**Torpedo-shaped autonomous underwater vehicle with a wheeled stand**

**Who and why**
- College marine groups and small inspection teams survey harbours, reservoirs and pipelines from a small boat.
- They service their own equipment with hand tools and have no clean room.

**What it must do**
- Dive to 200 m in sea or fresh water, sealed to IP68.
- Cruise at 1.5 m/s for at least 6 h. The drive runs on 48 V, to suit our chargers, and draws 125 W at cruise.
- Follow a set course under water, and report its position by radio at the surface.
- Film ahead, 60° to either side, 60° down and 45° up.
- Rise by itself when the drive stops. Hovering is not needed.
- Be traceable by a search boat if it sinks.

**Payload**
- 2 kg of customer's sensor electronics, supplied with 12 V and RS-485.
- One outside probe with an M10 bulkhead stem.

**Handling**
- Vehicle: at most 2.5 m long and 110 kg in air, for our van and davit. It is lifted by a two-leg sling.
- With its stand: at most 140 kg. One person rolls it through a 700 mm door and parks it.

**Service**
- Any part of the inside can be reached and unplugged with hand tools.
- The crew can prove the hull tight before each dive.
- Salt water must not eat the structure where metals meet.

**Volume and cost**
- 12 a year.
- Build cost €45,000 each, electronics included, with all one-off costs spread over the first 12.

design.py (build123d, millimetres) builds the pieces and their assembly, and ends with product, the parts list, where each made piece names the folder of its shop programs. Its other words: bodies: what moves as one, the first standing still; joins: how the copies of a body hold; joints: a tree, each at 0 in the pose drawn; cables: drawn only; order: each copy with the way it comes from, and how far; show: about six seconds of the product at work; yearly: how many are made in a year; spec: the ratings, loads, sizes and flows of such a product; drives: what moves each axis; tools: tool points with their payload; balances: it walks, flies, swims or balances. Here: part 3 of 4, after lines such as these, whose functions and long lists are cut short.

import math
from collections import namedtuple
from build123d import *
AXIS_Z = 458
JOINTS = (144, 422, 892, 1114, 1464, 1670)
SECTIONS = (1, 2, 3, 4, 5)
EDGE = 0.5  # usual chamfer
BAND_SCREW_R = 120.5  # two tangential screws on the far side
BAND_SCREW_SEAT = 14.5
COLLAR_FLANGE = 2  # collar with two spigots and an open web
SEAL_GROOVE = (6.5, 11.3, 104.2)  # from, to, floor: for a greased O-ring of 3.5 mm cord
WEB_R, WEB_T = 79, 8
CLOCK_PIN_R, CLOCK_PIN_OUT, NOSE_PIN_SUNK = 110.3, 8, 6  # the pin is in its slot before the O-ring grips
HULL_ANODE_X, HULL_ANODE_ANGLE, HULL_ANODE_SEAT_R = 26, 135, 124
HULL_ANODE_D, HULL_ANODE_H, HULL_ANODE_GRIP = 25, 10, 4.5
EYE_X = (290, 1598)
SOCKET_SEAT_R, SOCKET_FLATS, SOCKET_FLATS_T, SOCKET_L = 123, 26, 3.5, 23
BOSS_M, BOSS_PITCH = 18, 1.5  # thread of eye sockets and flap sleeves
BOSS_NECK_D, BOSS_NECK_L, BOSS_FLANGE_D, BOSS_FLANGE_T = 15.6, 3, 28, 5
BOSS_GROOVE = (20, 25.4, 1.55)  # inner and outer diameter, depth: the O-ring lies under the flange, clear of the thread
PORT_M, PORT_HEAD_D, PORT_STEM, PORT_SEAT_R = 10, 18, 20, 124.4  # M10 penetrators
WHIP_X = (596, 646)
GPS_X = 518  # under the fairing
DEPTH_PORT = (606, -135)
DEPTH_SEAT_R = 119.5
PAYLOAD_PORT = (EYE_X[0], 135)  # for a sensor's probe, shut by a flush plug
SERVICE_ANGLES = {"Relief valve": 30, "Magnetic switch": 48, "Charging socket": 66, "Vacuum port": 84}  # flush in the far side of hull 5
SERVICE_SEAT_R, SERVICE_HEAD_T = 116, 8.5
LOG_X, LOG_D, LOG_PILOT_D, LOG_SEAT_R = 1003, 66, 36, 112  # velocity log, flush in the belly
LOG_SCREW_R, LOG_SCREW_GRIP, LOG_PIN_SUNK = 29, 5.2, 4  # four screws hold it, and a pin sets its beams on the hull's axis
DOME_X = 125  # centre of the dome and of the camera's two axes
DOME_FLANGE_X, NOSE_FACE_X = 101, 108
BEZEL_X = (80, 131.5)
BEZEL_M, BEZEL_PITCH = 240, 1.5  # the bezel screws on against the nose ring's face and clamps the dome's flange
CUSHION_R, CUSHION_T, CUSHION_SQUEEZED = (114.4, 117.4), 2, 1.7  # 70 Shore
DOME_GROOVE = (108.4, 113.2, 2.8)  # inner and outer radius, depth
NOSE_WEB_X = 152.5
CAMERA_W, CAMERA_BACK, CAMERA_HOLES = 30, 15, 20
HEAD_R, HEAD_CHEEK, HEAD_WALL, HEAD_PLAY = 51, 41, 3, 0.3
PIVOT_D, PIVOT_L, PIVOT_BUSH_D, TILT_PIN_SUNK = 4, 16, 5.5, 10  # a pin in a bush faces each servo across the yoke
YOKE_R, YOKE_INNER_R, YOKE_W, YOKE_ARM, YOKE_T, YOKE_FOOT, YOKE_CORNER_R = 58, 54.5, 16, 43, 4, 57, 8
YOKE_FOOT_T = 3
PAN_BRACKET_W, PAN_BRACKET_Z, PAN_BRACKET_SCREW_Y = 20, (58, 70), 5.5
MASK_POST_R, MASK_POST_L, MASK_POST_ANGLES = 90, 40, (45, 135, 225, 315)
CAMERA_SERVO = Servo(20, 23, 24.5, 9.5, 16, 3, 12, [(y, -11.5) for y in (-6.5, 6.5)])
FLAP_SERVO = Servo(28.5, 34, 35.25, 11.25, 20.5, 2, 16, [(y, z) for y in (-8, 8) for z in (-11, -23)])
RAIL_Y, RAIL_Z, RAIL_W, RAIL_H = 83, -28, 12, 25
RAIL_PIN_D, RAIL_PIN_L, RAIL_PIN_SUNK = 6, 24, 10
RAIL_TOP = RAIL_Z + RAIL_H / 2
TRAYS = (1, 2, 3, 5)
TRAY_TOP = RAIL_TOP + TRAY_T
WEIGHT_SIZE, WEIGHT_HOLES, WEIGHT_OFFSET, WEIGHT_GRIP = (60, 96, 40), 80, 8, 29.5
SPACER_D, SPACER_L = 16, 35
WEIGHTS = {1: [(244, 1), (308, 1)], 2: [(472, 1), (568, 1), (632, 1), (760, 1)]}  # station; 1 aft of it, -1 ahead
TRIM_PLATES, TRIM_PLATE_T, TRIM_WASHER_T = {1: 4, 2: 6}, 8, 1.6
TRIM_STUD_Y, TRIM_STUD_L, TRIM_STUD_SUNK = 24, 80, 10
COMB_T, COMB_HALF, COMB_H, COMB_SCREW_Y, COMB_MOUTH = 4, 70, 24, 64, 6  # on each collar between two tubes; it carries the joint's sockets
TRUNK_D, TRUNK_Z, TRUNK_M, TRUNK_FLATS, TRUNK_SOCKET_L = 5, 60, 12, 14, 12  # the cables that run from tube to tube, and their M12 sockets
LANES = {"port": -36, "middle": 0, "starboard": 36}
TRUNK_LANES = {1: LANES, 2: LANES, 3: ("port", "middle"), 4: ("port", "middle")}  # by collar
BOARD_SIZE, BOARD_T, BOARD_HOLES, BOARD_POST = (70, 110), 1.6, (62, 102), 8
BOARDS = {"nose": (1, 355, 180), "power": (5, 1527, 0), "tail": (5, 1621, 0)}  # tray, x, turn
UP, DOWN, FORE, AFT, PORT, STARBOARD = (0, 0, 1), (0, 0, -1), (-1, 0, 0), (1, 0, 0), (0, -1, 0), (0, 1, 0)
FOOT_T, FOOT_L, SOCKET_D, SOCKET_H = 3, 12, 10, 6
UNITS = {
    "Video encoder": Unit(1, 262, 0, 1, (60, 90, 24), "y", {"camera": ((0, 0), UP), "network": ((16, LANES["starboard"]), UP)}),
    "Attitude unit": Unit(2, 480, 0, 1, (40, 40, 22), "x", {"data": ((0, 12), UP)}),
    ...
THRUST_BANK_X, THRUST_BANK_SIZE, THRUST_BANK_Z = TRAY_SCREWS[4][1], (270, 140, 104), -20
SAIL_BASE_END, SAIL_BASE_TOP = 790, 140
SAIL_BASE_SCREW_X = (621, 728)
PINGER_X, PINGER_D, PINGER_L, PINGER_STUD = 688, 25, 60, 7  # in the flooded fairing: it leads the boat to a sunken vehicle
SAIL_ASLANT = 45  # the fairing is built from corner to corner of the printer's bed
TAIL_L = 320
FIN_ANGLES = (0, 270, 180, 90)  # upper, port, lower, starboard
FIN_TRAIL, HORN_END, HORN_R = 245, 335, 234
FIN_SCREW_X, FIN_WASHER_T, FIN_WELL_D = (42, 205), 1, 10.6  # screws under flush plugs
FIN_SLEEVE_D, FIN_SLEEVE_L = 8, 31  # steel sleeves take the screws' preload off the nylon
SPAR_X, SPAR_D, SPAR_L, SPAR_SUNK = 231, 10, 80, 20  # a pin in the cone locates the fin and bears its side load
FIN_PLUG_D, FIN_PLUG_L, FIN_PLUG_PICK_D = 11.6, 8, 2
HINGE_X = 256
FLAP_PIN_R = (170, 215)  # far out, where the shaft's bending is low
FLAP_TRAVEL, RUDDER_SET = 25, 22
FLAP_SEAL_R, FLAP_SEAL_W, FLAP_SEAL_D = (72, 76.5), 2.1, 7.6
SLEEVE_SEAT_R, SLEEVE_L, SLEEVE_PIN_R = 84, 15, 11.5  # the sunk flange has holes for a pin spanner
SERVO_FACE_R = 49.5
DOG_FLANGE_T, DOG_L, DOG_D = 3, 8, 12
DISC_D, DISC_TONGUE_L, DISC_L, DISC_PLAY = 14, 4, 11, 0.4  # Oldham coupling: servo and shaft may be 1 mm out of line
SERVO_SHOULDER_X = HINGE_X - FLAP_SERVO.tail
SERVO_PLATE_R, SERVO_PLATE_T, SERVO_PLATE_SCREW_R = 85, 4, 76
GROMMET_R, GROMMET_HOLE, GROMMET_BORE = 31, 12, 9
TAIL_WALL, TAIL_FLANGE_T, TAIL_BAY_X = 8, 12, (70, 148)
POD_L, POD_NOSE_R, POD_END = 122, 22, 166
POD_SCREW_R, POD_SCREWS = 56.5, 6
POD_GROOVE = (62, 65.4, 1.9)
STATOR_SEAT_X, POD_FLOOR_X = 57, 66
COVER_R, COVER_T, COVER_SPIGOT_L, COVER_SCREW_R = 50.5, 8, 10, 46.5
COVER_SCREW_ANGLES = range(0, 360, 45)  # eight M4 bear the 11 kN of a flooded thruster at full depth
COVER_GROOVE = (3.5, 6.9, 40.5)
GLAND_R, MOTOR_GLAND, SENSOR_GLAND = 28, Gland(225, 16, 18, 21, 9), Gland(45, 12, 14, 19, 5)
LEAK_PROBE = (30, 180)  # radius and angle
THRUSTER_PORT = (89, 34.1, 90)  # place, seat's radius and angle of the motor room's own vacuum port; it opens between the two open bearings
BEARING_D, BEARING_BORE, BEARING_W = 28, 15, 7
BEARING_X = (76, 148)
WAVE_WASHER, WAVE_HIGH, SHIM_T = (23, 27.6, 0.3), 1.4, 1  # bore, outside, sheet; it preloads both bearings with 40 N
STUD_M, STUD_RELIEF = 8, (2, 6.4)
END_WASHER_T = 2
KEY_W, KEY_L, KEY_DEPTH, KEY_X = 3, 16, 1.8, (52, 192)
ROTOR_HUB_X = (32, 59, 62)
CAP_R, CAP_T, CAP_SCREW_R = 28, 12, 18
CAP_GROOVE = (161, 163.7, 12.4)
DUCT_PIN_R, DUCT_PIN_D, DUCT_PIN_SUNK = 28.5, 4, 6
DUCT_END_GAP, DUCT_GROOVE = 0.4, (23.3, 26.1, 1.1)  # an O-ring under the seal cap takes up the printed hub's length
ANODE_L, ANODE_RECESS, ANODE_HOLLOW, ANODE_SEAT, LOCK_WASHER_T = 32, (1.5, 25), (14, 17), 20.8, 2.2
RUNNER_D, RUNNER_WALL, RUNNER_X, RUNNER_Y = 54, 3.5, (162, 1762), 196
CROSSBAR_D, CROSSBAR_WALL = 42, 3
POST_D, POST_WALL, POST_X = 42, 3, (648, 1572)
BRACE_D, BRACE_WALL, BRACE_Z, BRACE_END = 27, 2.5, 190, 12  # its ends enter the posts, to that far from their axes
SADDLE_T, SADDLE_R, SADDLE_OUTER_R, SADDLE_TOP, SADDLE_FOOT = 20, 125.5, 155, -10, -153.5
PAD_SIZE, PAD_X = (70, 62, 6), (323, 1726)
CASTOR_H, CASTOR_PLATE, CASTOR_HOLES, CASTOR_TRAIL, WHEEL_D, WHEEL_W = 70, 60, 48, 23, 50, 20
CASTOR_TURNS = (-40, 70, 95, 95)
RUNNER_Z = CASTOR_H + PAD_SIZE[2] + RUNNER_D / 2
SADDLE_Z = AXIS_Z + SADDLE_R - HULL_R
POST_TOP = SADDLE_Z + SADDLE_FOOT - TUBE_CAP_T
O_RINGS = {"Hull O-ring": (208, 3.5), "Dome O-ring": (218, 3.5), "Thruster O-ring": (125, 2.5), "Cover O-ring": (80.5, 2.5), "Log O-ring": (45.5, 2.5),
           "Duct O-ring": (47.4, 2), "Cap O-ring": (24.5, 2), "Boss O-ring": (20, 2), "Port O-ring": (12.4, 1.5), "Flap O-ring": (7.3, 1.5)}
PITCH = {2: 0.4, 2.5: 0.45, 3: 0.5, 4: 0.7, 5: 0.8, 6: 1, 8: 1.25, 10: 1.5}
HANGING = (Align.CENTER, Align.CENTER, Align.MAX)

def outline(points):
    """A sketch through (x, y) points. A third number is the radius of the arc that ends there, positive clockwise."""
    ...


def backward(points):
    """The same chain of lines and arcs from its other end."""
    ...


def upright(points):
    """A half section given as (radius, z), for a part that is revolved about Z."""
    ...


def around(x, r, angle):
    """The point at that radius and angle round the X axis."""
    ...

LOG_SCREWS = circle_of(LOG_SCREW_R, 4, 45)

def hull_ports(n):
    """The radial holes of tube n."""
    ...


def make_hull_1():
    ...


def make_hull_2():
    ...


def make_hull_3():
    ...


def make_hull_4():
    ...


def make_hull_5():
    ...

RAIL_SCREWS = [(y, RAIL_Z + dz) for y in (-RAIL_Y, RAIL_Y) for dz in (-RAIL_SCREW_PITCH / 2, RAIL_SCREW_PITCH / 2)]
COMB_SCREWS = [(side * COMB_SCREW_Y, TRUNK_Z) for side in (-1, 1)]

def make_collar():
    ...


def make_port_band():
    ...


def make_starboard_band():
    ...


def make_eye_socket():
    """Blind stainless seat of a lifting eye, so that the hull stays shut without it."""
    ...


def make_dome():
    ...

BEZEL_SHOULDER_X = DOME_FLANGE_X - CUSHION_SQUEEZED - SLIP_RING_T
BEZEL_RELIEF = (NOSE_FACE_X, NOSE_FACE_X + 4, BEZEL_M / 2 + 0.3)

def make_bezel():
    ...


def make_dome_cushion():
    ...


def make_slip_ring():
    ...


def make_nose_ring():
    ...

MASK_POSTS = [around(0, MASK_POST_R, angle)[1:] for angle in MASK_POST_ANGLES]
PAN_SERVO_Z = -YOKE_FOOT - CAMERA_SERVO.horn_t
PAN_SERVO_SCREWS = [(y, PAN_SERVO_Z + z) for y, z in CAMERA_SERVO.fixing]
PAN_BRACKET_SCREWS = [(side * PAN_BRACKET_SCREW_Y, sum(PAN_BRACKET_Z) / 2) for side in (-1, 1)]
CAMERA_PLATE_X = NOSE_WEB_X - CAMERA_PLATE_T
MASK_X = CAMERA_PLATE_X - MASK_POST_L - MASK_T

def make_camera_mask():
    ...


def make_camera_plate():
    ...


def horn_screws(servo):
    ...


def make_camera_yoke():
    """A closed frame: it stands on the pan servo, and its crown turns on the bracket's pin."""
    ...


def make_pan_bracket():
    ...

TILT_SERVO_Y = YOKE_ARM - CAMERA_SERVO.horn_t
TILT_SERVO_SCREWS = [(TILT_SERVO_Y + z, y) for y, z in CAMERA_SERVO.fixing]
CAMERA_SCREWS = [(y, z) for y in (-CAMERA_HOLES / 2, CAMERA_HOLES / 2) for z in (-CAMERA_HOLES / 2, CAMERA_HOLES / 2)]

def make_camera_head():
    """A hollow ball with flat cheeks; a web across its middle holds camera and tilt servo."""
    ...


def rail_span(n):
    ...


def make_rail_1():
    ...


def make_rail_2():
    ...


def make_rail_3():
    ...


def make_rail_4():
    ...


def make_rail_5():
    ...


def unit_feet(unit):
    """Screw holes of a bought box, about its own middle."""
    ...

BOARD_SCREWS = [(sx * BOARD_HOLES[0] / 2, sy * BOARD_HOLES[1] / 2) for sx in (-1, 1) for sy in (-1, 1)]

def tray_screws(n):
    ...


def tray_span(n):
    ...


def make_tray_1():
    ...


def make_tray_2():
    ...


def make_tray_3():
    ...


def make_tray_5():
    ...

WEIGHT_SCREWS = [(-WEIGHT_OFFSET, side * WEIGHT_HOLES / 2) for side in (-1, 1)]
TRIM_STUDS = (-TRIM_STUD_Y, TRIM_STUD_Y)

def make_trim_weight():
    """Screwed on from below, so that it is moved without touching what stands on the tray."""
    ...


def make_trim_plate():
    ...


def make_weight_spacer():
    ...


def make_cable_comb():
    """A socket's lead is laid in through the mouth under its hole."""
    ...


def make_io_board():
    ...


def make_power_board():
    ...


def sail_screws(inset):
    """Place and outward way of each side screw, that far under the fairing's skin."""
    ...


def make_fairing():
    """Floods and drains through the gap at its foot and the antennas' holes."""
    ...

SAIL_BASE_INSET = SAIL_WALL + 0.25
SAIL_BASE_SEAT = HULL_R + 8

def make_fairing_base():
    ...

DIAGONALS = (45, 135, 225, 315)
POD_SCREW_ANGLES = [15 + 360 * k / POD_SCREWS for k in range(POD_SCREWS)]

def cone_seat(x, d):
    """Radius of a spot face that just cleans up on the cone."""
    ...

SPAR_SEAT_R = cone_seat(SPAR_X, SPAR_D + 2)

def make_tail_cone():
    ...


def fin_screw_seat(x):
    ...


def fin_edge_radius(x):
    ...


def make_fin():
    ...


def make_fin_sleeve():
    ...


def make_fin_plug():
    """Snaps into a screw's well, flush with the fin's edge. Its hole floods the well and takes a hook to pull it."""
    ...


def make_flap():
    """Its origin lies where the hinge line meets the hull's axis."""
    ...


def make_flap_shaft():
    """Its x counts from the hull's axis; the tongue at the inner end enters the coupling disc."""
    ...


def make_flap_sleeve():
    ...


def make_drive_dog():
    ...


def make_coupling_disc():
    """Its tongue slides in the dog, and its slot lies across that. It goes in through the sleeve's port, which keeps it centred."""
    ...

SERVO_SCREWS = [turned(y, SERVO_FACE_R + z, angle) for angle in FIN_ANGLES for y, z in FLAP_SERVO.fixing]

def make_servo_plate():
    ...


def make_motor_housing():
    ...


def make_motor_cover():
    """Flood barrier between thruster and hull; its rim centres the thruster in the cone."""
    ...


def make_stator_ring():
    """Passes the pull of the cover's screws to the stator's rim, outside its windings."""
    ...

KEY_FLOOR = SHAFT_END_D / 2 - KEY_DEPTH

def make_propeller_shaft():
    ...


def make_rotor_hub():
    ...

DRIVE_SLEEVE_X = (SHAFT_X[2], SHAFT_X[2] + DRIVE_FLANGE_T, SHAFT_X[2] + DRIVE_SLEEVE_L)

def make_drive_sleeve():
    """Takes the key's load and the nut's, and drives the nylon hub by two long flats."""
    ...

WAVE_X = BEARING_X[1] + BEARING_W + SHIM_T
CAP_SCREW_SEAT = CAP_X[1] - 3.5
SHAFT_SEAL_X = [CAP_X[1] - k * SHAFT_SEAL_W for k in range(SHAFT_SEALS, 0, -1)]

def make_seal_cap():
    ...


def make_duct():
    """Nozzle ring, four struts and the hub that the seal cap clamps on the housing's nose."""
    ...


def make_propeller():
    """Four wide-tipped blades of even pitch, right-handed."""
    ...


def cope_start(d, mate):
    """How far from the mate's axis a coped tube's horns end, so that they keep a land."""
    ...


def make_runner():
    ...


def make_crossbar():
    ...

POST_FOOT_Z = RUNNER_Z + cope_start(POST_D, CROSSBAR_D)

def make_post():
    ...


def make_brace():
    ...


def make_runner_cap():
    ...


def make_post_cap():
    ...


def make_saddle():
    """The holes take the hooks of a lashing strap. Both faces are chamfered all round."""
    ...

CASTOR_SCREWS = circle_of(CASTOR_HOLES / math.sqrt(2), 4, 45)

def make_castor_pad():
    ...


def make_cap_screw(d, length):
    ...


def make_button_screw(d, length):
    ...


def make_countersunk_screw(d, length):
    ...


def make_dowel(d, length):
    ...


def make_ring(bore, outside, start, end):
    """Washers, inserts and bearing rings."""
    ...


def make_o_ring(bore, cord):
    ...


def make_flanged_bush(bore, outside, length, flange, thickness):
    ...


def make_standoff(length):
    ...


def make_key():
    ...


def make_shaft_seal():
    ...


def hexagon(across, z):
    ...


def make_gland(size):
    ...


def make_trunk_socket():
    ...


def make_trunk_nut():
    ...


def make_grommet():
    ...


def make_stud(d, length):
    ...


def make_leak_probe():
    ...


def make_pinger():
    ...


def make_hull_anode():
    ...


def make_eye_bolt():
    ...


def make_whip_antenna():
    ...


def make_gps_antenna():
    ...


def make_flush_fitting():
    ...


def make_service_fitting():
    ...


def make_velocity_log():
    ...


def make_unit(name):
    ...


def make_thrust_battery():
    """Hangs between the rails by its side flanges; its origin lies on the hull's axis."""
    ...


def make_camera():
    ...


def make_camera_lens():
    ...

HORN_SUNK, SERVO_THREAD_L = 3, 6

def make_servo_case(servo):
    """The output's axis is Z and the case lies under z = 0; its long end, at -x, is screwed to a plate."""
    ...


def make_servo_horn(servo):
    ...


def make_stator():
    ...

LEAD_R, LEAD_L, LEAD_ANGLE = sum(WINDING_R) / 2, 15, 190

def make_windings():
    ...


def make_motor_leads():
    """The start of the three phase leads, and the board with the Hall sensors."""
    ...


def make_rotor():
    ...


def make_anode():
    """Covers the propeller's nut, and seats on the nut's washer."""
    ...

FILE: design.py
def make_lock_nut(d):
    across, height, top = {6: (10, 5.2, 7), 8: (13, 6.8, 9.2)}[d]
    flat, corner = across / 2, across / math.sqrt(3)
    with BuildPart() as nut:
        extrude(hexagon(across, 0), height)
        revolve(upright([(0, 0), (flat, 0), (corner, 0.12 * height), (corner, 0.88 * height), (flat, height), (0, height)]), mode=Mode.INTERSECT)
        revolve(upright([(0, height), (0.94 * flat, height), (0.94 * flat, top - 0.9), (0.8 * flat, top), (0, top)]))
        Hole(d / 2)
    return nut.part


def make_wave_washer():
    bore, outside, sheet = WAVE_WASHER
    wave, turns = (WAVE_HIGH - sheet) / 2, [math.radians(a) for a in range(0, 360, 10)]
    rims = [Edge.make_spline([(d / 2 * math.cos(a), d / 2 * math.sin(a), wave + wave * math.cos(3 * a)) for a in turns], periodic=True) for d in (bore, outside)]
    with BuildPart() as washer:
        extrude(Face.make_surface_from_curves(*rims), amount=sheet, dir=UP)
    return washer.part


# A castor's plate lies under z = 0, and its wheel trails at -x.
FORK_TOP, FORK_GAP, FORK_T, AXLE_D = -10, 25, 2, 6
CASTOR_AXLE = (-CASTOR_TRAIL, 0, WHEEL_D / 2 - CASTOR_H)
PEDAL_PIVOT = (-33, 0, -14.5)


def make_castor_plate():
    with BuildPart() as plate:
        with BuildSketch():
            RectangleRounded(CASTOR_PLATE, CASTOR_PLATE, 5)
            with Locations(*CASTOR_SCREWS):
                Circle(3.2, mode=Mode.SUBTRACT)
        extrude(amount=-FORK_T)
        revolve(upright([(0, -FORK_T), (15, -FORK_T), (18.4, -5.9), (4, -5.9), (4, FORK_TOP - 2.1), (6, FORK_TOP - 2.1), (4, FORK_TOP - 4), (0, FORK_TOP - 4)]))
    return plate.part


def make_castor_fork(braked):
    x, _, z = CASTOR_AXLE
    crown = -38 if braked else -20
    with BuildPart() as fork:
        extrude(Plane.XZ * outline([(20, FORK_TOP), (20, FORK_TOP - 6), (x + 6, z - 5), (x - 8, z, 8), (crown, FORK_TOP - 6), (crown, FORK_TOP)]), FORK_GAP / 2 + FORK_T, both=True)
        with Locations((0, 0, FORK_TOP - FORK_T)):
            Box(4 * WHEEL_D, FORK_GAP, CASTOR_H, align=HANGING, mode=Mode.SUBTRACT)
        with Locations((-20 - WHEEL_D / 2, 0, FORK_TOP)):
            Box(WHEEL_D, FORK_GAP, 2 * FORK_T, mode=Mode.SUBTRACT)
        revolve(upright([(0, FORK_TOP), (20, FORK_TOP), (18.4, -6), (0, -6)]))
        Cylinder(4.1, 2 * (FORK_T - FORK_TOP), mode=Mode.SUBTRACT)
        with Locations(CASTOR_AXLE):
            Cylinder(AXLE_D / 2, FORK_GAP + 2 * FORK_T, rotation=(90, 0, 0))
        for side in (-1, 1):
            with BuildSketch(Plane((x, side * (FORK_GAP / 2 + FORK_T), z), AFT, (0, side, 0))):
                RegularPolygon(5, 6, major_radius=False)
            extrude(amount=4)
        if braked:
            with Locations(PEDAL_PIVOT):
                Cylinder(2.5, FORK_GAP + 2 * FORK_T + 2, rotation=(90, 0, 0))
    return fork.part


def make_castor_wheel():
    r, half, hub = WHEEL_D / 2, WHEEL_W / 2, FORK_GAP / 2 - 0.2
    side = [(AXLE_D / 2 + 0.1, hub), (7, hub), (7, 4), (r - 8, 4), (r - 6, half), (r - 3, half), (r, half - 3, 3)]
    with BuildPart() as wheel:
        revolve(Pos(CASTOR_AXLE) * outline(side + backward([(p[0], -p[1], *[-v for v in p[2:]]) for p in side])), Axis(CASTOR_AXLE, STARBOARD))
    return wheel.part


def make_castor_pedal():
    x, _, z = PEDAL_PIVOT
    with BuildPart() as pedal:
        extrude(Plane.XZ * outline([(x, z + 4), (x, z - 4, 4.01), (x - 10, z - 3), (x - 37, z - 6), (x - 37, z - 3.5), (x - 10, z)]), FORK_GAP / 2 - 0.3, both=True)
        with Locations(PEDAL_PIVOT):
            Cylinder(2.6, 2 * FORK_GAP, rotation=(90, 0, 0), mode=Mode.SUBTRACT)
    return pedal.part


# ======================================================================== Where each copy stands

VEHICLE = Pos(0, 0, AXIS_Z)
GIMBAL = VEHICLE * Pos(DOME_X, 0, 0)
TAIL = VEHICLE * Pos(JOINTS[-1], 0, 0)
POD = TAIL * Pos(TAIL_L, 0, 0)


def pointing(at, way, x_dir=None):
    """A place whose own Z points that way: out of the hole for a screw."""
    return Location(Plane(origin=Vector(at), x_dir=x_dir, z_dir=Vector(way)))


def across(x):
    """A flat piece that stands across the hull, from x aft."""
    return pointing((x, 0, 0), AFT, STARBOARD)


def on_hull(x, r, angle):
    return VEHICLE * pointing(around(x, r, angle), around(0, 1, angle), AFT)


X_OUTWARD = Rot(0, -90, 0)  # stands a round piece up along its place's Z
FINS = [TAIL * Rot(-angle, 0, 0) for angle in FIN_ANGLES]
HINGES = [fin * Pos(HINGE_X, 0, 0) for fin in FINS]
FLAPS = [hinge * Rot(0, 0, turn) for hinge, turn in zip(HINGES, (RUDDER_SET, 0, 0, 0))]
HORN_FACE_R = SERVO_FACE_R + FLAP_SERVO.horn_t
DOGS = [flap * Pos(0, 0, HORN_FACE_R) * Rot(0, 0, 90) * X_OUTWARD for flap in FLAPS]
EYES = [on_hull(x, SOCKET_SEAT_R, 0) for x in EYE_X]
MASTS = [on_hull(x, PORT_SEAT_R, 0) for x in (GPS_X, *WHIP_X)]
DEPTH_SENSOR = on_hull(DEPTH_PORT[0], DEPTH_SEAT_R, DEPTH_PORT[1])
PAYLOAD_PLUG = on_hull(PAYLOAD_PORT[0], DEPTH_SEAT_R, PAYLOAD_PORT[1])
HULL_ANODES = [on_hull(x + HULL_ANODE_X, HULL_ANODE_SEAT_R, HULL_ANODE_ANGLE) for x in JOINTS]
MOTOR_PORT = POD * pointing(around(*THRUSTER_PORT), around(0, 1, THRUSTER_PORT[2]), AFT)
SERVICE = {name: on_hull(EYE_X[1], SERVICE_SEAT_R, angle) for name, angle in SERVICE_ANGLES.items()}
LOG = on_hull(LOG_X, LOG_SEAT_R, 180)
CAMERA_SERVOS = [GIMBAL * pointing((0, 0, PAN_SERVO_Z), UP, FORE), GIMBAL * pointing((0, TILT_SERVO_Y, 0), STARBOARD, FORE)]
MOTOR = POD * pointing((STATOR_SEAT_X, 0, 0), FORE, around(0, 1, MOTOR_GLAND.angle)) * Rot(0, 0, -LEAD_ANGLE)
ANODE = POD * Pos(DRIVE_SLEEVE_X[2] + END_WASHER_T - ANODE_RECESS[0], 0, 0)
BALLAST = [VEHICLE * Pos(x + side * WEIGHT_OFFSET, 0, RAIL_TOP - SPACER_L) * Rot(0, 0, 180 * (side < 0)) for row in WEIGHTS.values() for x, side in row]
STACKS = {n: VEHICLE * Pos(0, 0, RAIL_TOP - SPACER_L - WEIGHT_SIZE[2] / 2) * across(row[-1][0] + WEIGHT_OFFSET + WEIGHT_SIZE[0] / 2) for n, row in WEIGHTS.items()}
STACK_ENDS = [stack * Pos(y, 0, TRIM_PLATES[n] * TRIM_PLATE_T) for n, stack in STACKS.items() for y in TRIM_STUDS]
COMBS = [VEHICLE * across(x + WEB_T / 2) for x in JOINTS[1:-1]]
TRUNK_SOCKETS = [VEHICLE * pointing((JOINTS[k] + WEB_T / 2, LANES[lane], TRUNK_Z), FORE, STARBOARD) for k, lanes in TRUNK_LANES.items() for lane in lanes]
BOARD_Z = TRAY_TOP + BOARD_POST
BOARD_PLACES = {name: VEHICLE * Pos(x, 0, BOARD_Z) * Rot(0, 0, turn) for name, (_, x, turn) in BOARDS.items()}
PADS = [Pos(x, y, CASTOR_H) for x in PAD_X for y in (-RUNNER_Y, RUNNER_Y)]
CASTORS = [pad * Rot(0, 0, turn) for pad, turn in zip(PADS, CASTOR_TURNS)]
SEAL_X = sum(SEAL_GROOVE[:2]) / 2


def unit_place(name):
    unit = UNITS[name]
    return VEHICLE * Pos(unit.x, unit.y, TRAY_TOP if unit.side > 0 else RAIL_TOP)


PLACES = {
    # cradle
    "Runner": [Pos(RUNNER_X[0], y, RUNNER_Z) for y in (-RUNNER_Y, RUNNER_Y)],
    "Runner cap": [pointing((x, y, RUNNER_Z), way) * X_OUTWARD for x, way in zip(RUNNER_X, (FORE, AFT)) for y in (-RUNNER_Y, RUNNER_Y)],
    "Crossbar": [pointing((x, cope_start(CROSSBAR_D, RUNNER_D) - RUNNER_Y, RUNNER_Z), AFT, STARBOARD) for x in POST_X],
    "Post": [pointing((x, 0, POST_FOOT_Z), way, UP) for x, way in zip(POST_X, (STARBOARD, PORT))],
    "Post cap": [Pos(x, 0, POST_TOP) for x in POST_X],
    "Brace": [Pos(POST_X[0] + BRACE_END, 0, BRACE_Z)],
    "Saddle": [pointing((POST_X[0] + SADDLE_T / 2, 0, SADDLE_Z), FORE, PORT), pointing((POST_X[1] - SADDLE_T / 2, 0, SADDLE_Z), AFT, STARBOARD)],
    "Castor pad": PADS,
    "Castor screw": [pad * pointing((x, y, -FORK_T), DOWN) for pad in PADS for x, y in CASTOR_SCREWS],
    "Front castor plate": PADS[:2], "Front castor fork": CASTORS[:2], "Front castor wheel": CASTORS[:2],
    "Rear castor plate": PADS[2:], "Rear castor fork": CASTORS[2:], "Rear castor wheel": CASTORS[2:], "Rear castor pedal": CASTORS[2:],
    # hull
    **{f"Hull {n}": [VEHICLE * Pos(JOINTS[n - 1], 0, 0)] for n in SECTIONS},
    "Collar": [VEHICLE * Pos(x, 0, 0) for x in JOINTS[1:]],
    "Hull O-ring": [VEHICLE * across(x + side * SEAL_X) for x in JOINTS for side in (-1, 1)][1:],
    "Clock pin": [VEHICLE * pointing((x + COLLAR_FLANGE + CLOCK_PIN_OUT, 0, CLOCK_PIN_R), FORE) for x in JOINTS[1:]],
    "Nose pin": [VEHICLE * pointing((JOINTS[0] + COLLAR_FLANGE - NOSE_PIN_SUNK, 0, CLOCK_PIN_R), AFT)],
    "Hull anode": HULL_ANODES, "Hull anode screw": [anode * Pos(0, 0, HULL_ANODE_GRIP) for anode in HULL_ANODES],
    "Port band": [VEHICLE * Pos(x, 0, 0) for x in JOINTS],
    "Starboard band": [VEHICLE * Pos(x, 0, 0) for x in JOINTS],
    "Band screw": [VEHICLE * pointing((x, BAND_SCREW_SEAT, z), STARBOARD) for x in JOINTS for z in (-BAND_SCREW_R, BAND_SCREW_R)],
    "Eye socket": [eye * X_OUTWARD for eye in EYES],
    "Eye bolt": [eye * Pos(0, 0, BOSS_FLANGE_T) for eye in EYES],
    "Boss O-ring": [at * Pos(0, 0, -BOSS_GROOVE[2] / 2) for at in (*EYES, *[hinge * Pos(0, 0, SLEEVE_SEAT_R) for hinge in HINGES])],
    "GPS antenna": MASTS[:1], "Whip antenna": MASTS[1:], "Depth sensor": [DEPTH_SENSOR], "Payload plug": [PAYLOAD_PLUG],
    **{name: [at, MOTOR_PORT] if name == "Vacuum port" else [at] for name, at in SERVICE.items()},
    "Port O-ring": [at * Pos(0, 0, 0.575) for at in (PAYLOAD_PLUG, *MASTS, DEPTH_SENSOR, *SERVICE.values(), MOTOR_PORT)],
    "Velocity log": [LOG], "Log O-ring": [LOG * Pos(0, 0, 0.95)], "Log pin": [LOG * Pos(0, LOG_SCREW_R, -LOG_PIN_SUNK)],
    "Log screw": [LOG * Pos(x, y, LOG_SCREW_GRIP) for x, y in LOG_SCREWS],
    **{name: [VEHICLE * Pos(PINGER_X, 0, SAIL_BASE_TOP)] for name in ("Pinger", "Pinger insert")},
    "Fairing": [VEHICLE * Rot(0, 0, -SAIL_ASLANT)], "Fairing base": [VEHICLE],
    "Base screw": [VEHICLE * Pos(x, 0, SAIL_BASE_SEAT) for x in SAIL_BASE_SCREW_X],
    "Fairing insert": [VEHICLE * pointing(at, way) for at, way in sail_screws(SAIL_BASE_INSET)],
    "Fairing screw": [VEHICLE * pointing(at, way) for at, way in sail_screws(0)],
    # nose and camera
    "Dome": [VEHICLE], "Bezel": [VEHICLE], "Nose ring": [VEHICLE],
    "Dome cushion": [VEHICLE * across(DOME_FLANGE_X - (CUSHION_SQUEEZED + CUSHION_T) / 2)], "Slip ring": [VEHICLE * across(BEZEL_SHOULDER_X)],
    "Dome O-ring": [VEHICLE * across(NOSE_FACE_X + DOME_GROOVE[2] / 2)],

    "Camera plate": [VEHICLE * across(CAMERA_PLATE_X)], "Camera mask": [VEHICLE * across(MASK_X)],
    "Mask post": [VEHICLE * pointing((CAMERA_PLATE_X, y, z), FORE) for y, z in MASK_POSTS],
    "Mask screw": [VEHICLE * pointing((MASK_X, y, z), FORE) for y, z in MASK_POSTS],
    "Camera servo": CAMERA_SERVOS, "Camera servo horn": CAMERA_SERVOS,
    "Camera servo screw": [*[VEHICLE * pointing((NOSE_WEB_X, y, z), AFT) for y, z in PAN_SERVO_SCREWS],
                           *[GIMBAL * pointing((CAMERA_SERVO.tail + HEAD_WALL, y, z), AFT) for y, z in TILT_SERVO_SCREWS]],
    "Camera yoke": [GIMBAL], "Camera head": [GIMBAL], "Camera": [GIMBAL], "Camera lens": [GIMBAL],
    "Pan horn screw": [GIMBAL * Pos(x, y, YOKE_FOOT_T - YOKE_FOOT) for x, y in horn_screws(CAMERA_SERVO)],
    "Tilt horn screw": [GIMBAL * pointing((x, YOKE_ARM + YOKE_T, z), STARBOARD) for x, z in horn_screws(CAMERA_SERVO)],
    "Tilt bush": [GIMBAL * pointing((0, -YOKE_ARM, 0), STARBOARD)],
    "Tilt pin": [GIMBAL * pointing((0, TILT_PIN_SUNK - HEAD_CHEEK, 0), PORT)],
    "Pan bracket": [GIMBAL], "Pan bush": [GIMBAL * Pos(0, 0, YOKE_FOOT)], "Pan pin": [GIMBAL * Pos(0, 0, PAN_BRACKET_Z[1] - EDGE - PIVOT_L)],
    "Pan bracket screw": [VEHICLE * pointing((NOSE_WEB_X, y, z), AFT) for y, z in PAN_BRACKET_SCREWS],
    "Camera screw": [GIMBAL * pointing((CAMERA_BACK + HEAD_WALL, y, z), AFT) for y, z in CAMERA_SCREWS],
    # chassis
    **{f"Rail {n}": [VEHICLE * Pos(rail_span(n)[0], y, RAIL_Z) for y in (-RAIL_Y, RAIL_Y)] for n in SECTIONS},
    "Rail screw": [VEHICLE * pointing((rail_span(n)[0] - WEB_T, y, z), FORE) for n in SECTIONS for y, z in RAIL_SCREWS],
    "Rail pin": [VEHICLE * pointing((rail_span(n)[1] - RAIL_PIN_SUNK, y, RAIL_Z), AFT) for n in SECTIONS for y in (-RAIL_Y, RAIL_Y)],
    **{f"Tray {n}": [VEHICLE * Pos(tray_span(n)[0], 0, RAIL_TOP)] for n in TRAYS},
    "Tray screw": [VEHICLE * Pos(x, y, TRAY_TOP) for n in SECTIONS for x, y in tray_screws(n)],
    "Trim weight": BALLAST,
    "Weight screw": [weight * pointing((x, y, -WEIGHT_GRIP), DOWN) for weight in BALLAST for x, y in WEIGHT_SCREWS],
    "Weight spacer": [weight * Pos(x, y, 0) * X_OUTWARD for weight in BALLAST for x, y in WEIGHT_SCREWS],
    "Trim stud": [stack * Pos(y, 0, TRIM_STUD_L - TRIM_STUD_SUNK) for stack in STACKS.values() for y in TRIM_STUDS],
    "Trim plate": [stack * Pos(0, 0, k * TRIM_PLATE_T) for n, stack in STACKS.items() for k in range(TRIM_PLATES[n])],
    "Trim washer": STACK_ENDS, "Trim nut": [end * Pos(0, 0, TRIM_WASHER_T) for end in STACK_ENDS],
    "Cable comb": COMBS, "Comb screw": [comb * Pos(y, z, COMB_T) for comb in COMBS for y, z in COMB_SCREWS],
    "Trunk socket": TRUNK_SOCKETS, "Trunk nut": [at * pointing((0, 0, -COMB_T), DOWN) for at in TRUNK_SOCKETS],
    **{name: [unit_place(name)] for name in UNITS},
    "Unit screw": [unit_place(name) * pointing((x, y, unit.side * FOOT_T), (0, 0, unit.side)) for name, unit in UNITS.items() for x, y in unit_feet(unit)],
    "Thrust battery": [VEHICLE * Pos(THRUST_BANK_X, 0, 0)],
    "IO board": [BOARD_PLACES["nose"], BOARD_PLACES["tail"]], "Power board": [BOARD_PLACES["power"]],
    "Board post": [at * Pos(x, y, -BOARD_POST) for at in BOARD_PLACES.values() for x, y in BOARD_SCREWS],
    "Board screw": [at * Pos(x, y, BOARD_T) for at in BOARD_PLACES.values() for x, y in BOARD_SCREWS],
    # tail
    "Tail cone": [TAIL], "Fin": FINS,
    "Fin spar": [fin * Pos(SPAR_X, 0, SPAR_SEAT_R - SPAR_SUNK) for fin in FINS],
    "Fin sleeve": [fin * Pos(x, 0, cone_seat(x, FIN_SLEEVE_D)) * X_OUTWARD for fin in FINS for x in FIN_SCREW_X],
    "Fin washer": [fin * Pos(x, 0, fin_screw_seat(x)) for fin in FINS for x in FIN_SCREW_X],
    "Fin screw": [fin * Pos(x, 0, fin_screw_seat(x) + FIN_WASHER_T) for fin in FINS for x in FIN_SCREW_X],
    "Fin plug": [fin * Pos(x, 0, fin_edge_radius(x) - FIN_PLUG_L) for fin in FINS for x in FIN_SCREW_X],
    "Horn bush": [hinge * pointing((0, 0, HORN_R), DOWN) for hinge in HINGES],
    "Flap sleeve": [hinge * Pos(0, 0, SLEEVE_SEAT_R) * X_OUTWARD for hinge in HINGES],
    "Sleeve bush": [hinge * Pos(0, 0, SLEEVE_SEAT_R + BOSS_FLANGE_T) for hinge in HINGES],
    "Flap": FLAPS, "Flap shaft": [flap * X_OUTWARD for flap in FLAPS],
    "Flap O-ring": [flap * Pos(0, 0, r + FLAP_SEAL_W / 2) for flap in FLAPS for r in FLAP_SEAL_R],
    "Flap pin": [flap * pointing((0, -7, r), STARBOARD) for flap in FLAPS for r in FLAP_PIN_R],
    "Drive dog": DOGS, "Coupling disc": [dog * Pos(DOG_L + DISC_PLAY - DISC_TONGUE_L, 0, 0) for dog in DOGS],
    "Dog screw": [flap * Pos(x, y, HORN_FACE_R + DOG_FLANGE_T) for flap in FLAPS for x, y in horn_screws(FLAP_SERVO)],
    "Flap servo": [hinge * Pos(0, 0, SERVO_FACE_R) for hinge in HINGES],
    "Flap servo horn": [flap * Pos(0, 0, SERVO_FACE_R) for flap in FLAPS],
    "Servo plate": [TAIL * across(SERVO_SHOULDER_X - SERVO_PLATE_T)],
    "Grommet": [TAIL * pointing(around(SERVO_SHOULDER_X - SERVO_PLATE_T, GROMMET_R, gland.angle), AFT) for gland in (MOTOR_GLAND, SENSOR_GLAND)],
    "Flap servo screw": [TAIL * pointing((SERVO_SHOULDER_X - SERVO_PLATE_T, y, z), FORE) for y, z in SERVO_SCREWS],
    "Servo plate screw": [TAIL * pointing(around(SERVO_SHOULDER_X - SERVO_PLATE_T, SERVO_PLATE_SCREW_R, angle), FORE) for angle in DIAGONALS],
    # thruster
    **{name: [POD] for name in ("Motor housing", "Motor cover", "Propeller shaft", "Rotor hub", "Seal cap", "Duct", "Drive sleeve", "Propeller")},
    "Thruster screw": [POD * pointing(around(-TAIL_FLANGE_T, POD_SCREW_R, angle), FORE) for angle in POD_SCREW_ANGLES],
    "Thruster O-ring": [POD * across(POD_GROOVE[2] / 2)],
    "Cover O-ring": [POD * across(sum(COVER_GROOVE[:2]) / 2)],
    "Stator ring": [POD * Pos(COVER_SPIGOT_L, 0, 0)],
    "Cover screw": [POD * pointing(around(-COVER_T, COVER_SCREW_R, angle), FORE) for angle in COVER_SCREW_ANGLES],
    **{name: [POD * pointing(around(-COVER_T, GLAND_R, gland.angle), FORE)] for name, gland in (("Motor gland", MOTOR_GLAND), ("Sensor gland", SENSOR_GLAND))},
    "Leak probe": [POD * pointing(around(0, *LEAK_PROBE), AFT, UP)],
    "Motor stator": [MOTOR], "Motor windings": [MOTOR], "Motor leads": [MOTOR], "Motor rotor": [MOTOR],
    "Bearing inner ring": [POD * across(x) for x in BEARING_X], "Bearing outer ring": [POD * across(x) for x in BEARING_X],
    "Key": [POD * Pos(x, 0, KEY_FLOOR) for x in KEY_X],
    "Wave washer": [POD * across(WAVE_X)], "Bearing shim": [POD * across(WAVE_X - SHIM_T)],
    **{name: [POD * pointing((ROTOR_HUB_X[0] - ahead, 0, 0), FORE)]
       for name, ahead in (("Rotor washer", 0), ("Rotor lock washer", END_WASHER_T), ("Rotor screw", END_WASHER_T + LOCK_WASHER_T))},
    "Duct O-ring": [POD * across(POD_END - (DUCT_END_GAP + DUCT_GROOVE[2]) / 2)],
    "Propeller washer": [POD * across(DRIVE_SLEEVE_X[2])], "Propeller nut": [POD * across(DRIVE_SLEEVE_X[2] + END_WASHER_T)],
    "Cap O-ring": [POD * across(sum(CAP_GROOVE[:2]) / 2)], "Shaft seal": [POD * across(x) for x in SHAFT_SEAL_X],
    "Cap screw": [POD * pointing(around(CAP_SCREW_SEAT, CAP_SCREW_R, angle), AFT) for angle in DIAGONALS],
    "Duct pin": [POD * pointing((POD_L - DUCT_PIN_SUNK, 0, DUCT_PIN_R), AFT)],
    "Anode": [ANODE], "Anode lock washer": [ANODE * across(ANODE_SEAT)], "Anode screw": [ANODE * across(ANODE_SEAT + LOCK_WASHER_T)],
}


def placed(piece, name):
    return [at * piece for at in PLACES[name]]


if __name__ == "__main__":
    assembly = Compound(children=[
        *placed(make_runner(), "Runner"),  # Runner
        *placed(make_runner_cap(), "Runner cap"),  # Runner cap
        *placed(make_crossbar(), "Crossbar"),  # Crossbar
        *placed(make_post(), "Post"),  # Post
        *placed(make_post_cap(), "Post cap"),  # Post cap
        *placed(make_brace(), "Brace"),  # Brace
        *placed(make_saddle(), "Saddle"),  # Saddle
        *placed(make_castor_pad(), "Castor pad"),  # Castor pad
        *placed(make_button_screw(6, 8), "Castor screw"),  # Castor screw
        *placed(make_castor_plate(), "Front castor plate"),  # Front castor plate
        *placed(make_castor_fork(False), "Front castor fork"),  # Front castor fork
        *placed(make_castor_wheel(), "Front castor wheel"),  # Front castor wheel
        *placed(make_castor_plate(), "Rear castor plate"),  # Rear castor plate
        *placed(make_castor_fork(True), "Rear castor fork"),  # Rear castor fork
        *placed(make_castor_wheel(), "Rear castor wheel"),  # Rear castor wheel
        *placed(make_castor_pedal(), "Rear castor pedal"),  # Rear castor pedal
        *placed(make_hull_1(), "Hull 1"),  # Hull 1
        *placed(make_hull_2(), "Hull 2"),  # Hull 2
        *placed(make_hull_3(), "Hull 3"),  # Hull 3
        *placed(make_hull_4(), "Hull 4"),  # Hull 4
        *placed(make_hull_5(), "Hull 5"),  # Hull 5
        *placed(make_collar(), "Collar"),  # Collar
        *placed(make_o_ring(*O_RINGS["Hull O-ring"]), "Hull O-ring"),  # Hull O-ring
        *placed(make_dowel(3, 2 * (COLLAR_FLANGE + CLOCK_PIN_OUT)), "Clock pin"),  # Clock pin
        *placed(make_dowel(3, NOSE_PIN_SUNK + CLOCK_PIN_OUT), "Nose pin"),  # Nose pin
        *placed(make_hull_anode(), "Hull anode"),  # Hull anode
        *placed(make_cap_screw(5, 12), "Hull anode screw"),  # Hull anode screw
        *placed(make_port_band(), "Port band"),  # Port band
        *placed(make_starboard_band(), "Starboard band"),  # Starboard band
        *placed(make_cap_screw(5, 25), "Band screw"),  # Band screw
        *placed(make_eye_socket(), "Eye socket"),  # Eye socket
        *placed(make_eye_bolt(), "Eye bolt"),  # Eye bolt
        *placed(make_o_ring(*O_RINGS["Boss O-ring"]), "Boss O-ring"),  # Boss O-ring
        *placed(make_gps_antenna(), "GPS antenna"),  # GPS antenna
        *placed(make_whip_antenna(), "Whip antenna"),  # Whip antenna
        *placed(make_flush_fitting(), "Depth sensor"),  # Depth sensor
        *placed(make_flush_fitting(), "Payload plug"),  # Payload plug
        *placed(make_service_fitting(), "Relief valve"),  # Relief valve
        *placed(make_service_fitting(), "Magnetic switch"),  # Magnetic switch
        *placed(make_service_fitting(), "Charging socket"),  # Charging socket
        *placed(make_service_fitting(), "Vacuum port"),  # Vacuum port
        *placed(make_o_ring(*O_RINGS["Port O-ring"]), "Port O-ring"),  # Port O-ring
        *placed(make_velocity_log(), "Velocity log"),  # Velocity log
        *placed(make_o_ring(*O_RINGS["Log O-ring"]), "Log O-ring"),  # Log O-ring
        *placed(make_dowel(3, 2 * LOG_PIN_SUNK), "Log pin"),  # Log pin
        *placed(make_cap_screw(3, 10), "Log screw"),  # Log screw
        *placed(make_pinger(), "Pinger"),  # Pinger
        *placed(make_ring(5, 6, -8, 0), "Pinger insert"),  # Pinger insert
        *placed(make_fairing(), "Fairing"),  # Fairing
        *placed(make_fairing_base(), "Fairing base"),  # Fairing base
        *placed(make_cap_screw(5, 16), "Base screw"),  # Base screw
        *placed(make_ring(3, 4, -6, 0), "Fairing insert"),  # Fairing insert
        *placed(make_countersunk_screw(3, 10), "Fairing screw"),  # Fairing screw
        *placed(make_dome(), "Dome"),  # Dome
        *placed(make_bezel(), "Bezel"),  # Bezel
        *placed(make_nose_ring(), "Nose ring"),  # Nose ring
        *placed(make_dome_cushion(), "Dome cushion"),  # Dome cushion
        *placed(make_slip_ring(), "Slip ring"),  # Slip ring
        *placed(make_o_ring(*O_RINGS["Dome O-ring"]), "Dome O-ring"),  # Dome O-ring
        *placed(make_camera_plate(), "Camera plate"),  # Camera plate
        *placed(make_camera_mask(), "Camera mask"),  # Camera mask
        *placed(make_standoff(MASK_POST_L), "Mask post"),  # Mask post
        *placed(make_button_screw(3, 6), "Mask screw"),  # Mask screw
        *placed(make_servo_case(CAMERA_SERVO), "Camera servo"),  # Camera servo
        *placed(make_servo_horn(CAMERA_SERVO), "Camera servo horn"),  # Camera servo horn
        *placed(make_cap_screw(2.5, 8), "Camera servo screw"),  # Camera servo screw
        *placed(make_camera_yoke(), "Camera yoke"),  # Camera yoke
        *placed(make_camera_head(), "Camera head"),  # Camera head
        *placed(make_camera(), "Camera"),  # Camera
        *placed(make_camera_lens(), "Camera lens"),  # Camera lens
        *placed(make_cap_screw(2, 6), "Pan horn screw"),  # Pan horn screw
        *placed(make_cap_screw(2, 8), "Tilt horn screw"),  # Tilt horn screw
        *placed(make_flanged_bush(PIVOT_D, PIVOT_BUSH_D, 4, 9.5, 0.75), "Tilt bush"),  # Tilt bush
        *placed(make_dowel(PIVOT_D, PIVOT_L), "Tilt pin"),  # Tilt pin
        *placed(make_pan_bracket(), "Pan bracket"),  # Pan bracket
        *placed(make_cap_screw(3, 10), "Pan bracket screw"),  # Pan bracket screw
        *placed(make_flanged_bush(PIVOT_D, PIVOT_BUSH_D, 4, 9.5, 0.75), "Pan bush"),  # Pan bush
        *placed(make_dowel(PIVOT_D, PIVOT_L), "Pan pin"),  # Pan pin
        *placed(make_cap_screw(3, 8), "Camera screw"),  # Camera screw
        *placed(make_rail_1(), "Rail 1"),  # Rail 1
        *placed(make_rail_2(), "Rail 2"),  # Rail 2
        *placed(make_rail_3(), "Rail 3"),  # Rail 3
        *placed(make_rail_4(), "Rail 4"),  # Rail 4
        *placed(make_rail_5(), "Rail 5"),  # Rail 5
        *placed(make_cap_screw(5, 20), "Rail screw"),  # Rail screw
        *placed(make_dowel(RAIL_PIN_D, RAIL_PIN_L), "Rail pin"),  # Rail pin
        *placed(make_tray_1(), "Tray 1"),  # Tray 1
        *placed(make_tray_2(), "Tray 2"),  # Tray 2
        *placed(make_tray_3(), "Tray 3"),  # Tray 3
        *placed(make_tray_5(), "Tray 5"),  # Tray 5
        *placed(make_cap_screw(4, 12), "Tray screw"),  # Tray screw
        *placed(make_trim_weight(), "Trim weight"),  # Trim weight
        *placed(make_cap_screw(5, 70), "Weight screw"),  # Weight screw
        *placed(make_weight_spacer(), "Weight spacer"),  # Weight spacer
        *placed(make_stud(6, TRIM_STUD_L), "Trim stud"),  # Trim stud
        *placed(make_trim_plate(), "Trim plate"),  # Trim plate
        *placed(make_ring(6.4, 12, 0, TRIM_WASHER_T), "Trim washer"),  # Trim washer
        *placed(make_lock_nut(6), "Trim nut"),  # Trim nut
        *placed(make_cable_comb(), "Cable comb"),  # Cable comb
        *placed(make_cap_screw(4, 10), "Comb screw"),  # Comb screw
        *placed(make_trunk_socket(), "Trunk socket"),  # Trunk socket
        *placed(make_trunk_nut(), "Trunk nut"),  # Trunk nut
        *placed(make_unit("Video encoder"), "Video encoder"),  # Video encoder
        *placed(make_unit("Attitude unit"), "Attitude unit"),  # Attitude unit
        *placed(make_unit("Radio"), "Radio"),  # Radio
        *placed(make_unit("Computer"), "Computer"),  # Computer
        *placed(make_unit("Log processor"), "Log processor"),  # Log processor
        *placed(make_unit("Contactor"), "Contactor"),  # Contactor
        *placed(make_unit("Thruster driver"), "Thruster driver"),  # Thruster driver
        *placed(make_unit("Converter"), "Converter"),  # Converter
        *placed(make_unit("Hotel battery"), "Hotel battery"),  # Hotel battery
        *placed(make_cap_screw(3, 8), "Unit screw"),  # Unit screw
        *placed(make_thrust_battery(), "Thrust battery"),  # Thrust battery
        *placed(make_io_board(), "IO board"),  # IO board
        *placed(make_power_board(), "Power board"),  # Power board
        *placed(make_standoff(BOARD_POST), "Board post"),  # Board post
        *placed(make_cap_screw(3, 6), "Board screw"),  # Board screw
        *placed(make_tail_cone(), "Tail cone"),  # Tail cone
        *placed(make_fin(), "Fin"),  # Fin
        *placed(make_dowel(SPAR_D, SPAR_L), "Fin spar"),  # Fin spar
        *placed(make_fin_sleeve(), "Fin sleeve"),  # Fin sleeve
        *placed(make_ring(5.3, 10, 0, FIN_WASHER_T), "Fin washer"),  # Fin washer
        *placed(make_cap_screw(5, 40), "Fin screw"),  # Fin screw
        *placed(make_fin_plug(), "Fin plug"),  # Fin plug
        *placed(make_flanged_bush(6, 8, 6, 12, 1), "Horn bush"),  # Horn bush
        *placed(make_flap_sleeve(), "Flap sleeve"),  # Flap sleeve
        *placed(make_flanged_bush(10, 12, 7, 18, 1), "Sleeve bush"),  # Sleeve bush
        *placed(make_flap(), "Flap"),  # Flap
        *placed(make_flap_shaft(), "Flap shaft"),  # Flap shaft
        *placed(make_o_ring(*O_RINGS["Flap O-ring"]), "Flap O-ring"),  # Flap O-ring
        *placed(make_dowel(3, 14), "Flap pin"),  # Flap pin
        *placed(make_drive_dog(), "Drive dog"),  # Drive dog
        *placed(make_coupling_disc(), "Coupling disc"),  # Coupling disc
        *placed(make_cap_screw(2, 6), "Dog screw"),  # Dog screw
        *placed(make_servo_case(FLAP_SERVO), "Flap servo"),  # Flap servo
        *placed(make_servo_horn(FLAP_SERVO), "Flap servo horn"),  # Flap servo horn
        *placed(make_servo_plate(), "Servo plate"),  # Servo plate
        *placed(make_grommet(), "Grommet"),  # Grommet
        *placed(make_cap_screw(2.5, 8), "Flap servo screw"),  # Flap servo screw
        *placed(make_cap_screw(4, 12), "Servo plate screw"),  # Servo plate screw
        *placed(make_motor_housing(), "Motor housing"),  # Motor housing
        *placed(make_motor_cover(), "Motor cover"),  # Motor cover
        *placed(make_stator_ring(), "Stator ring"),  # Stator ring
        *placed(make_propeller_shaft(), "Propeller shaft"),  # Propeller shaft
        *placed(make_rotor_hub(), "Rotor hub"),  # Rotor hub
        *placed(make_seal_cap(), "Seal cap"),  # Seal cap
        *placed(make_duct(), "Duct"),  # Duct
        *placed(make_propeller(), "Propeller"),  # Propeller
        *placed(make_cap_screw(5, 25), "Thruster screw"),  # Thruster screw
        *placed(make_o_ring(*O_RINGS["Thruster O-ring"]), "Thruster O-ring"),  # Thruster O-ring
        *placed(make_o_ring(*O_RINGS["Cover O-ring"]), "Cover O-ring"),  # Cover O-ring
        *placed(make_cap_screw(4, 16), "Cover screw"),  # Cover screw
        *placed(make_gland(MOTOR_GLAND), "Motor gland"),  # Motor gland
        *placed(make_gland(SENSOR_GLAND), "Sensor gland"),  # Sensor gland
        *placed(make_leak_probe(), "Leak probe"),  # Leak probe
        *placed(make_stator(), "Motor stator"),  # Motor stator
        *placed(make_windings(), "Motor windings"),  # Motor windings
        *placed(make_motor_leads(), "Motor leads"),  # Motor leads
        *placed(make_rotor(), "Motor rotor"),  # Motor rotor
        *placed(make_ring(BEARING_BORE, 19.2, 0, BEARING_W), "Bearing inner ring"),  # Bearing inner ring
        *placed(make_ring(19.3, BEARING_D, 0, BEARING_W), "Bearing outer ring"),  # Bearing outer ring
        *placed(make_key(), "Key"),  # Key
        *placed(make_wave_washer(), "Wave washer"),  # Wave washer
        *placed(make_ring(20, 27.9, 0, SHIM_T), "Bearing shim"),  # Bearing shim
        *placed(make_ring(5.3, 15, 0, END_WASHER_T), "Rotor washer"),  # Rotor washer
        *placed(make_ring(5.4, 9, 0, LOCK_WASHER_T), "Rotor lock washer"),  # Rotor lock washer
        *placed(make_cap_screw(5, 12), "Rotor screw"),  # Rotor screw
        *placed(make_o_ring(*O_RINGS["Duct O-ring"]), "Duct O-ring"),  # Duct O-ring
        *placed(make_drive_sleeve(), "Drive sleeve"),  # Drive sleeve
        *placed(make_ring(8.4, 24, 0, END_WASHER_T), "Propeller washer"),  # Propeller washer
        *placed(make_lock_nut(STUD_M), "Propeller nut"),  # Propeller nut
        *placed(make_o_ring(*O_RINGS["Cap O-ring"]), "Cap O-ring"),  # Cap O-ring
        *placed(make_shaft_seal(), "Shaft seal"),  # Shaft seal
        *placed(make_cap_screw(3, 16), "Cap screw"),  # Cap screw
        *placed(make_dowel(DUCT_PIN_D, 2 * DUCT_PIN_SUNK), "Duct pin"),  # Duct pin
        *placed(make_anode(), "Anode"),  # Anode
        *placed(make_ring(4.4, 7.6, 0, LOCK_WASHER_T), "Anode lock washer"),  # Anode lock washer
        *placed(make_cap_screw(4, 16), "Anode screw"),  # Anode screw
    ])


# ======================================================================== The product

def made(name, material, finish, **more):
    return {name: {"folder": name.lower().replace(" ", "_"), "material": material, "finish": finish, **more}}


def bought(name, what, finish="stainless steel", **more):
    return {name: {"bought": what, "finish": finish, **more}}


def thread(male, d, pitch, start, end):
    return {"male": male, "d": d, "pitch": pitch, "from": list(start), "to": list(end)}


def threads_of(holes):
    return [thread(False, h.size, h.pitch, h.at, Vector(h.at) + Vector(h.along) * h.length) for h in holes if h.kind == "tap" and h.size == BOSS_M]


def servo_pieces(name, what, servo, grams):
    case = [thread(False, 2.5, PITCH[2.5], (-servo.tail, y, z), (SERVO_THREAD_L - servo.tail, y, z)) for y, z in servo.fixing]
    horn = [thread(False, 2, PITCH[2], (x, y, servo.horn_t), (x, y, servo.horn_t - 4.5)) for x, y in horn_screws(servo)]
    return {**bought(name, what, "black plastic", material="aluminium", grams=grams, threads=case),
            **bought(name + " horn", what, "black plastic", material="aluminium", grams=3, threads=horn)}


def standoff(name, length, grams, finish):
    return bought(name, f"male-female hexagon standoff M3 x {length} + 6, 5.5 across flats, brass", finish, material="brass", grams=grams,
                  threads=[thread(True, 3, 0.5, (0, 0, 0), (0, 0, -6)), thread(False, 3, 0.5, (0, 0, length), (0, 0, length - 6))])


def fitting(name, what, finish, grams):
    return bought(name, what, finish, material="stainless steel 316", grams=grams, threads=[thread(True, PORT_M, PITCH[PORT_M], (0, 0, 0), (0, 0, -PORT_STEM))])


def cable_gland(name, size, cables, grams):
    return bought(name, f"brass cable gland M{size.thread} x 1.5, cable {cables} mm, IP68, potted", "nickel", material="brass", grams=grams,
                  threads=[thread(True, size.thread, 1.5, (0, 0, 0), (0, 0, -6))])


def castor(name, what, parts):
    looks = {"plate": ("zinc steel", "#c81a14 paint", 86), "fork": ("zinc steel", "zinc steel", 111),
             "wheel": ("polyurethane", "#d8461e plastic", 33), "pedal": ("zinc steel", "zinc steel", 26)}
    return {f"{name} {part}": {"bought": what, "material": looks[part][0], "finish": looks[part][1], "grams": looks[part][2]} for part in parts}


ALLOY, SHEET_ALLOY, STAINLESS, STEEL, ACETAL = "aluminium 6061-T6", "aluminium 5052-H32", "stainless steel 316", "mild steel S235", "acetal (POM)"
BRASS, BRONZE, NYLON = "brass C360", "phosphor bronze", "PA12"
YELLOW, RED, BLACK, ANODISED = "#f7d308 paint", "#c81a14 paint", "black paint", "anodised aluminium"
FRAMELESS = "frameless torque motor 85 x 23, bore 51, 2.4 N m, Hall sensors, leads fitted with plugs"
CAMERA = "HD camera module with wide-angle lens and ring light, 12 V 4 W"
BOSS_THREAD = {length: [thread(True, BOSS_M, BOSS_PITCH, (-BOSS_NECK_L, 0, 0), (-length, 0, 0))] for length in (SOCKET_L, SLEEVE_L)}

PIECES = {
    **{k: v for name in ("Runner", "Runner cap", "Crossbar", "Post", "Post cap", "Brace", "Saddle", "Castor pad") for k, v in made(name, STEEL, RED).items()},
    **castor("Front castor", "swivel castor, top plate 60 x 60, 50 x 20 polyurethane, 50 kg", ("plate", "fork", "wheel")),
    **castor("Rear castor", "swivel castor with brake, 50 x 20 polyurethane, plate 60 x 60, 50 kg", ("plate", "fork", "wheel", "pedal")),
    **bought("Castor screw", "ISO7380 M6x8"),

    **{k: v for n in SECTIONS for k, v in made(f"Hull {n}", ALLOY, YELLOW, threads=threads_of(hull_ports(n))).items()},
    **made("Collar", ALLOY, ANODISED),
    **made("Port band", STAINLESS, "stainless steel"),
    **made("Starboard band", STAINLESS, "stainless steel"),
    **made("Eye socket", STAINLESS, "stainless steel", threads=BOSS_THREAD[SOCKET_L]),
    **made("Fairing", NYLON, YELLOW),
    **made("Fairing base", NYLON, "black plastic"),
    **bought("Clock pin", "ISO2338 3x20"),
    **bought("Nose pin", "ISO2338 3x14"),
    **bought("Hull anode", "zinc button anode 25 x 10, for an M5 screw", "zinc", material="zinc", grams=29),
    **bought("Hull anode screw", "ISO4762 M5x12"),
    **bought("Band screw", "ISO4762 M5x25"),
    **bought("Base screw", "ISO4762 M5x16"),
    **bought("Fairing insert", "INSERT M3x6", "brass"),
    **bought("Fairing screw", "ISO10642 M3x10"),
    **bought("Eye bolt", "eye bolt DIN580 M10, 230 kg, stainless A2", material="stainless steel 304", grams=93, threads=[thread(True, 10, 1.5, (0, 0, 0), (0, 0, -17))]),
    **fitting("Whip antenna", "pressure-proof radio whip antenna, M10 bulkhead stem", "black plastic", 45),
    **fitting("GPS antenna", "pressure-proof GNSS antenna, 5 V, M10 bulkhead stem", "black plastic", 90),
    **fitting("Depth sensor", "flush depth sensor 30 bar, 3.3 V, M10 bulkhead stem", YELLOW, 18),
    **fitting("Payload plug", "flush blank penetrator, M10 bulkhead stem", "stainless steel", 21),
    **fitting("Relief valve", "flush pressure relief valve, opens outward at 0.2 bar, with a pull to vent by hand, M10 bulkhead stem", "stainless steel", 25),
    **fitting("Magnetic switch", "flush latching reed switch, set by a hand magnet, 48 V 0.5 A, M10 bulkhead stem", "red plastic", 25),
    **fitting("Charging socket", "charging socket under a flush O-ring cap, 4 poles 60 V 5 A, M10 bulkhead stem", "stainless steel", 35),
    **fitting("Vacuum port", "vacuum test port with check valve and flush O-ring cap, M10 bulkhead stem", "stainless steel", 25),
    **bought("Velocity log", "Doppler velocity log head, 1 MHz, 4 beams, 36 mm pilot", "black plastic", material="aluminium", grams=170),
    **bought("Log pin", "ISO2338 3x8"),
    **bought("Log screw", "ISO4762 M3x10"),
    **bought("Pinger", "self-contained underwater locator pinger 25 x 60, 37.5 kHz, water-activated, M5 stud", "black plastic", material="aluminium", grams=70,
             threads=[thread(True, 5, PITCH[5], (0, 0, 0), (0, 0, -PINGER_STUD))]),
    **bought("Pinger insert", "INSERT M5x8", "brass"),

    **made("Dome", "acrylic", "clear"),
    **made("Bezel", ALLOY, BLACK, threads=[thread(False, BEZEL_M, BEZEL_PITCH, (BEZEL_X[1], 0, 0), (BEZEL_RELIEF[1], 0, 0))]),
    **made("Nose ring", ALLOY, BLACK, threads=[thread(True, BEZEL_M, BEZEL_PITCH, (NOSE_FACE_X, 0, 0), (BEZEL_X[1], 0, 0))]),
    **made("Dome cushion", "rubber EPDM", "black rubber"),
    **made("Slip ring", "PTFE", "black plastic"),
    **made("Camera plate", SHEET_ALLOY, BLACK),
    **made("Camera mask", ACETAL, "black plastic"),
    **made("Camera yoke", ALLOY, BLACK),
    **made("Pan bracket", ALLOY, BLACK),
    **made("Camera head", NYLON, "black plastic"),
    **standoff("Mask post", MASK_POST_L, 8.9, "brass"),
    **bought("Mask screw", "ISO7380 M3x6", "blackened steel"),
    **servo_pieces("Camera servo", "digital servo 12 V 0.8 A, 288:1, 1 N m, absolute encoder", CAMERA_SERVO, 20),
    **bought("Camera servo screw", "ISO4762 M2.5x8"),
    **bought("Camera", CAMERA, "aluminium", material="aluminium", grams=95,
             threads=[thread(False, 3, PITCH[3], (CAMERA_BACK, y, z), (CAMERA_BACK - 6, y, z)) for y, z in CAMERA_SCREWS]),
    **bought("Camera lens", CAMERA, "#28305a plastic", material="glass", grams=5),
    **bought("Camera screw", "ISO4762 M3x8"),
    **bought("Pan horn screw", "ISO4762 M2x6", "blackened steel"),
    **bought("Tilt horn screw", "ISO4762 M2x8", "blackened steel"),
    **bought("Tilt pin", "grooved pin ISO8745 4 x 16, grooved over half its length, stainless A4", material=STAINLESS, grams=1.6),
    **bought("Pan pin", "ISO2338 4x16"),
    **bought("Pan bracket screw", "ISO4762 M3x10"),

    **{k: v for n in SECTIONS for k, v in made(f"Rail {n}", ALLOY, ANODISED).items()},
    **{k: v for n in TRAYS for k, v in made(f"Tray {n}", SHEET_ALLOY, ANODISED).items()},
    **made("Trim weight", BRASS, "brass"),
    **made("Trim plate", BRASS, "brass"),
    **made("Weight spacer", ALLOY, "aluminium"),
    **made("IO board", "FR4", "green"),
    **made("Power board", "FR4", "green"),
    **made("Cable comb", SHEET_ALLOY, ANODISED),
    **bought("Rail screw", "ISO4762 M5x20"),
    **bought("Rail pin", "ISO2338 6x24"),
    **bought("Tray screw", "ISO4762 M4x12"),
    **bought("Weight screw", "ISO4762 M5x70"),
    **bought("Trim stud", "ROD M6x80"),
    **bought("Trim washer", "ISO7089 M6"),
    **bought("Trim nut", "ISO7040 M6"),
    **bought("Trunk socket", "circular connector M12, 4 pins, panel, front mount, 60 V, 12 A, coded for its lane", "nickel", material="brass", grams=14,
             threads=[thread(True, TRUNK_M, 1, (0, 0, 0), (0, 0, -TRUNK_SOCKET_L))]),
    **bought("Trunk nut", "panel nut M12 x 1, 14 across flats, brass", "nickel", material="brass", grams=1, threads=[thread(False, TRUNK_M, 1, (0, 0, 0), (0, 0, 2))]),
    **bought("Comb screw", "ISO4762 M4x10"),
    **bought("Unit screw", "ISO4762 M3x8"),
    **standoff("Board post", BOARD_POST, 1.7, "brass"),
    **bought("Board screw", "ISO4762 M3x6"),
    **bought("Video encoder", "video encoder and recorder, 12 V 5 W", "dark grey paint", material="aluminium", grams=160),
    **bought("Attitude unit", "attitude and heading unit with compass, 5 V 0.6 W", "orange paint", material="aluminium", grams=60),
    **bought("Radio", "radio modem, Wi-Fi and GNSS receiver, 12 V 4 W", "light grey paint", material="aluminium", grams=240),
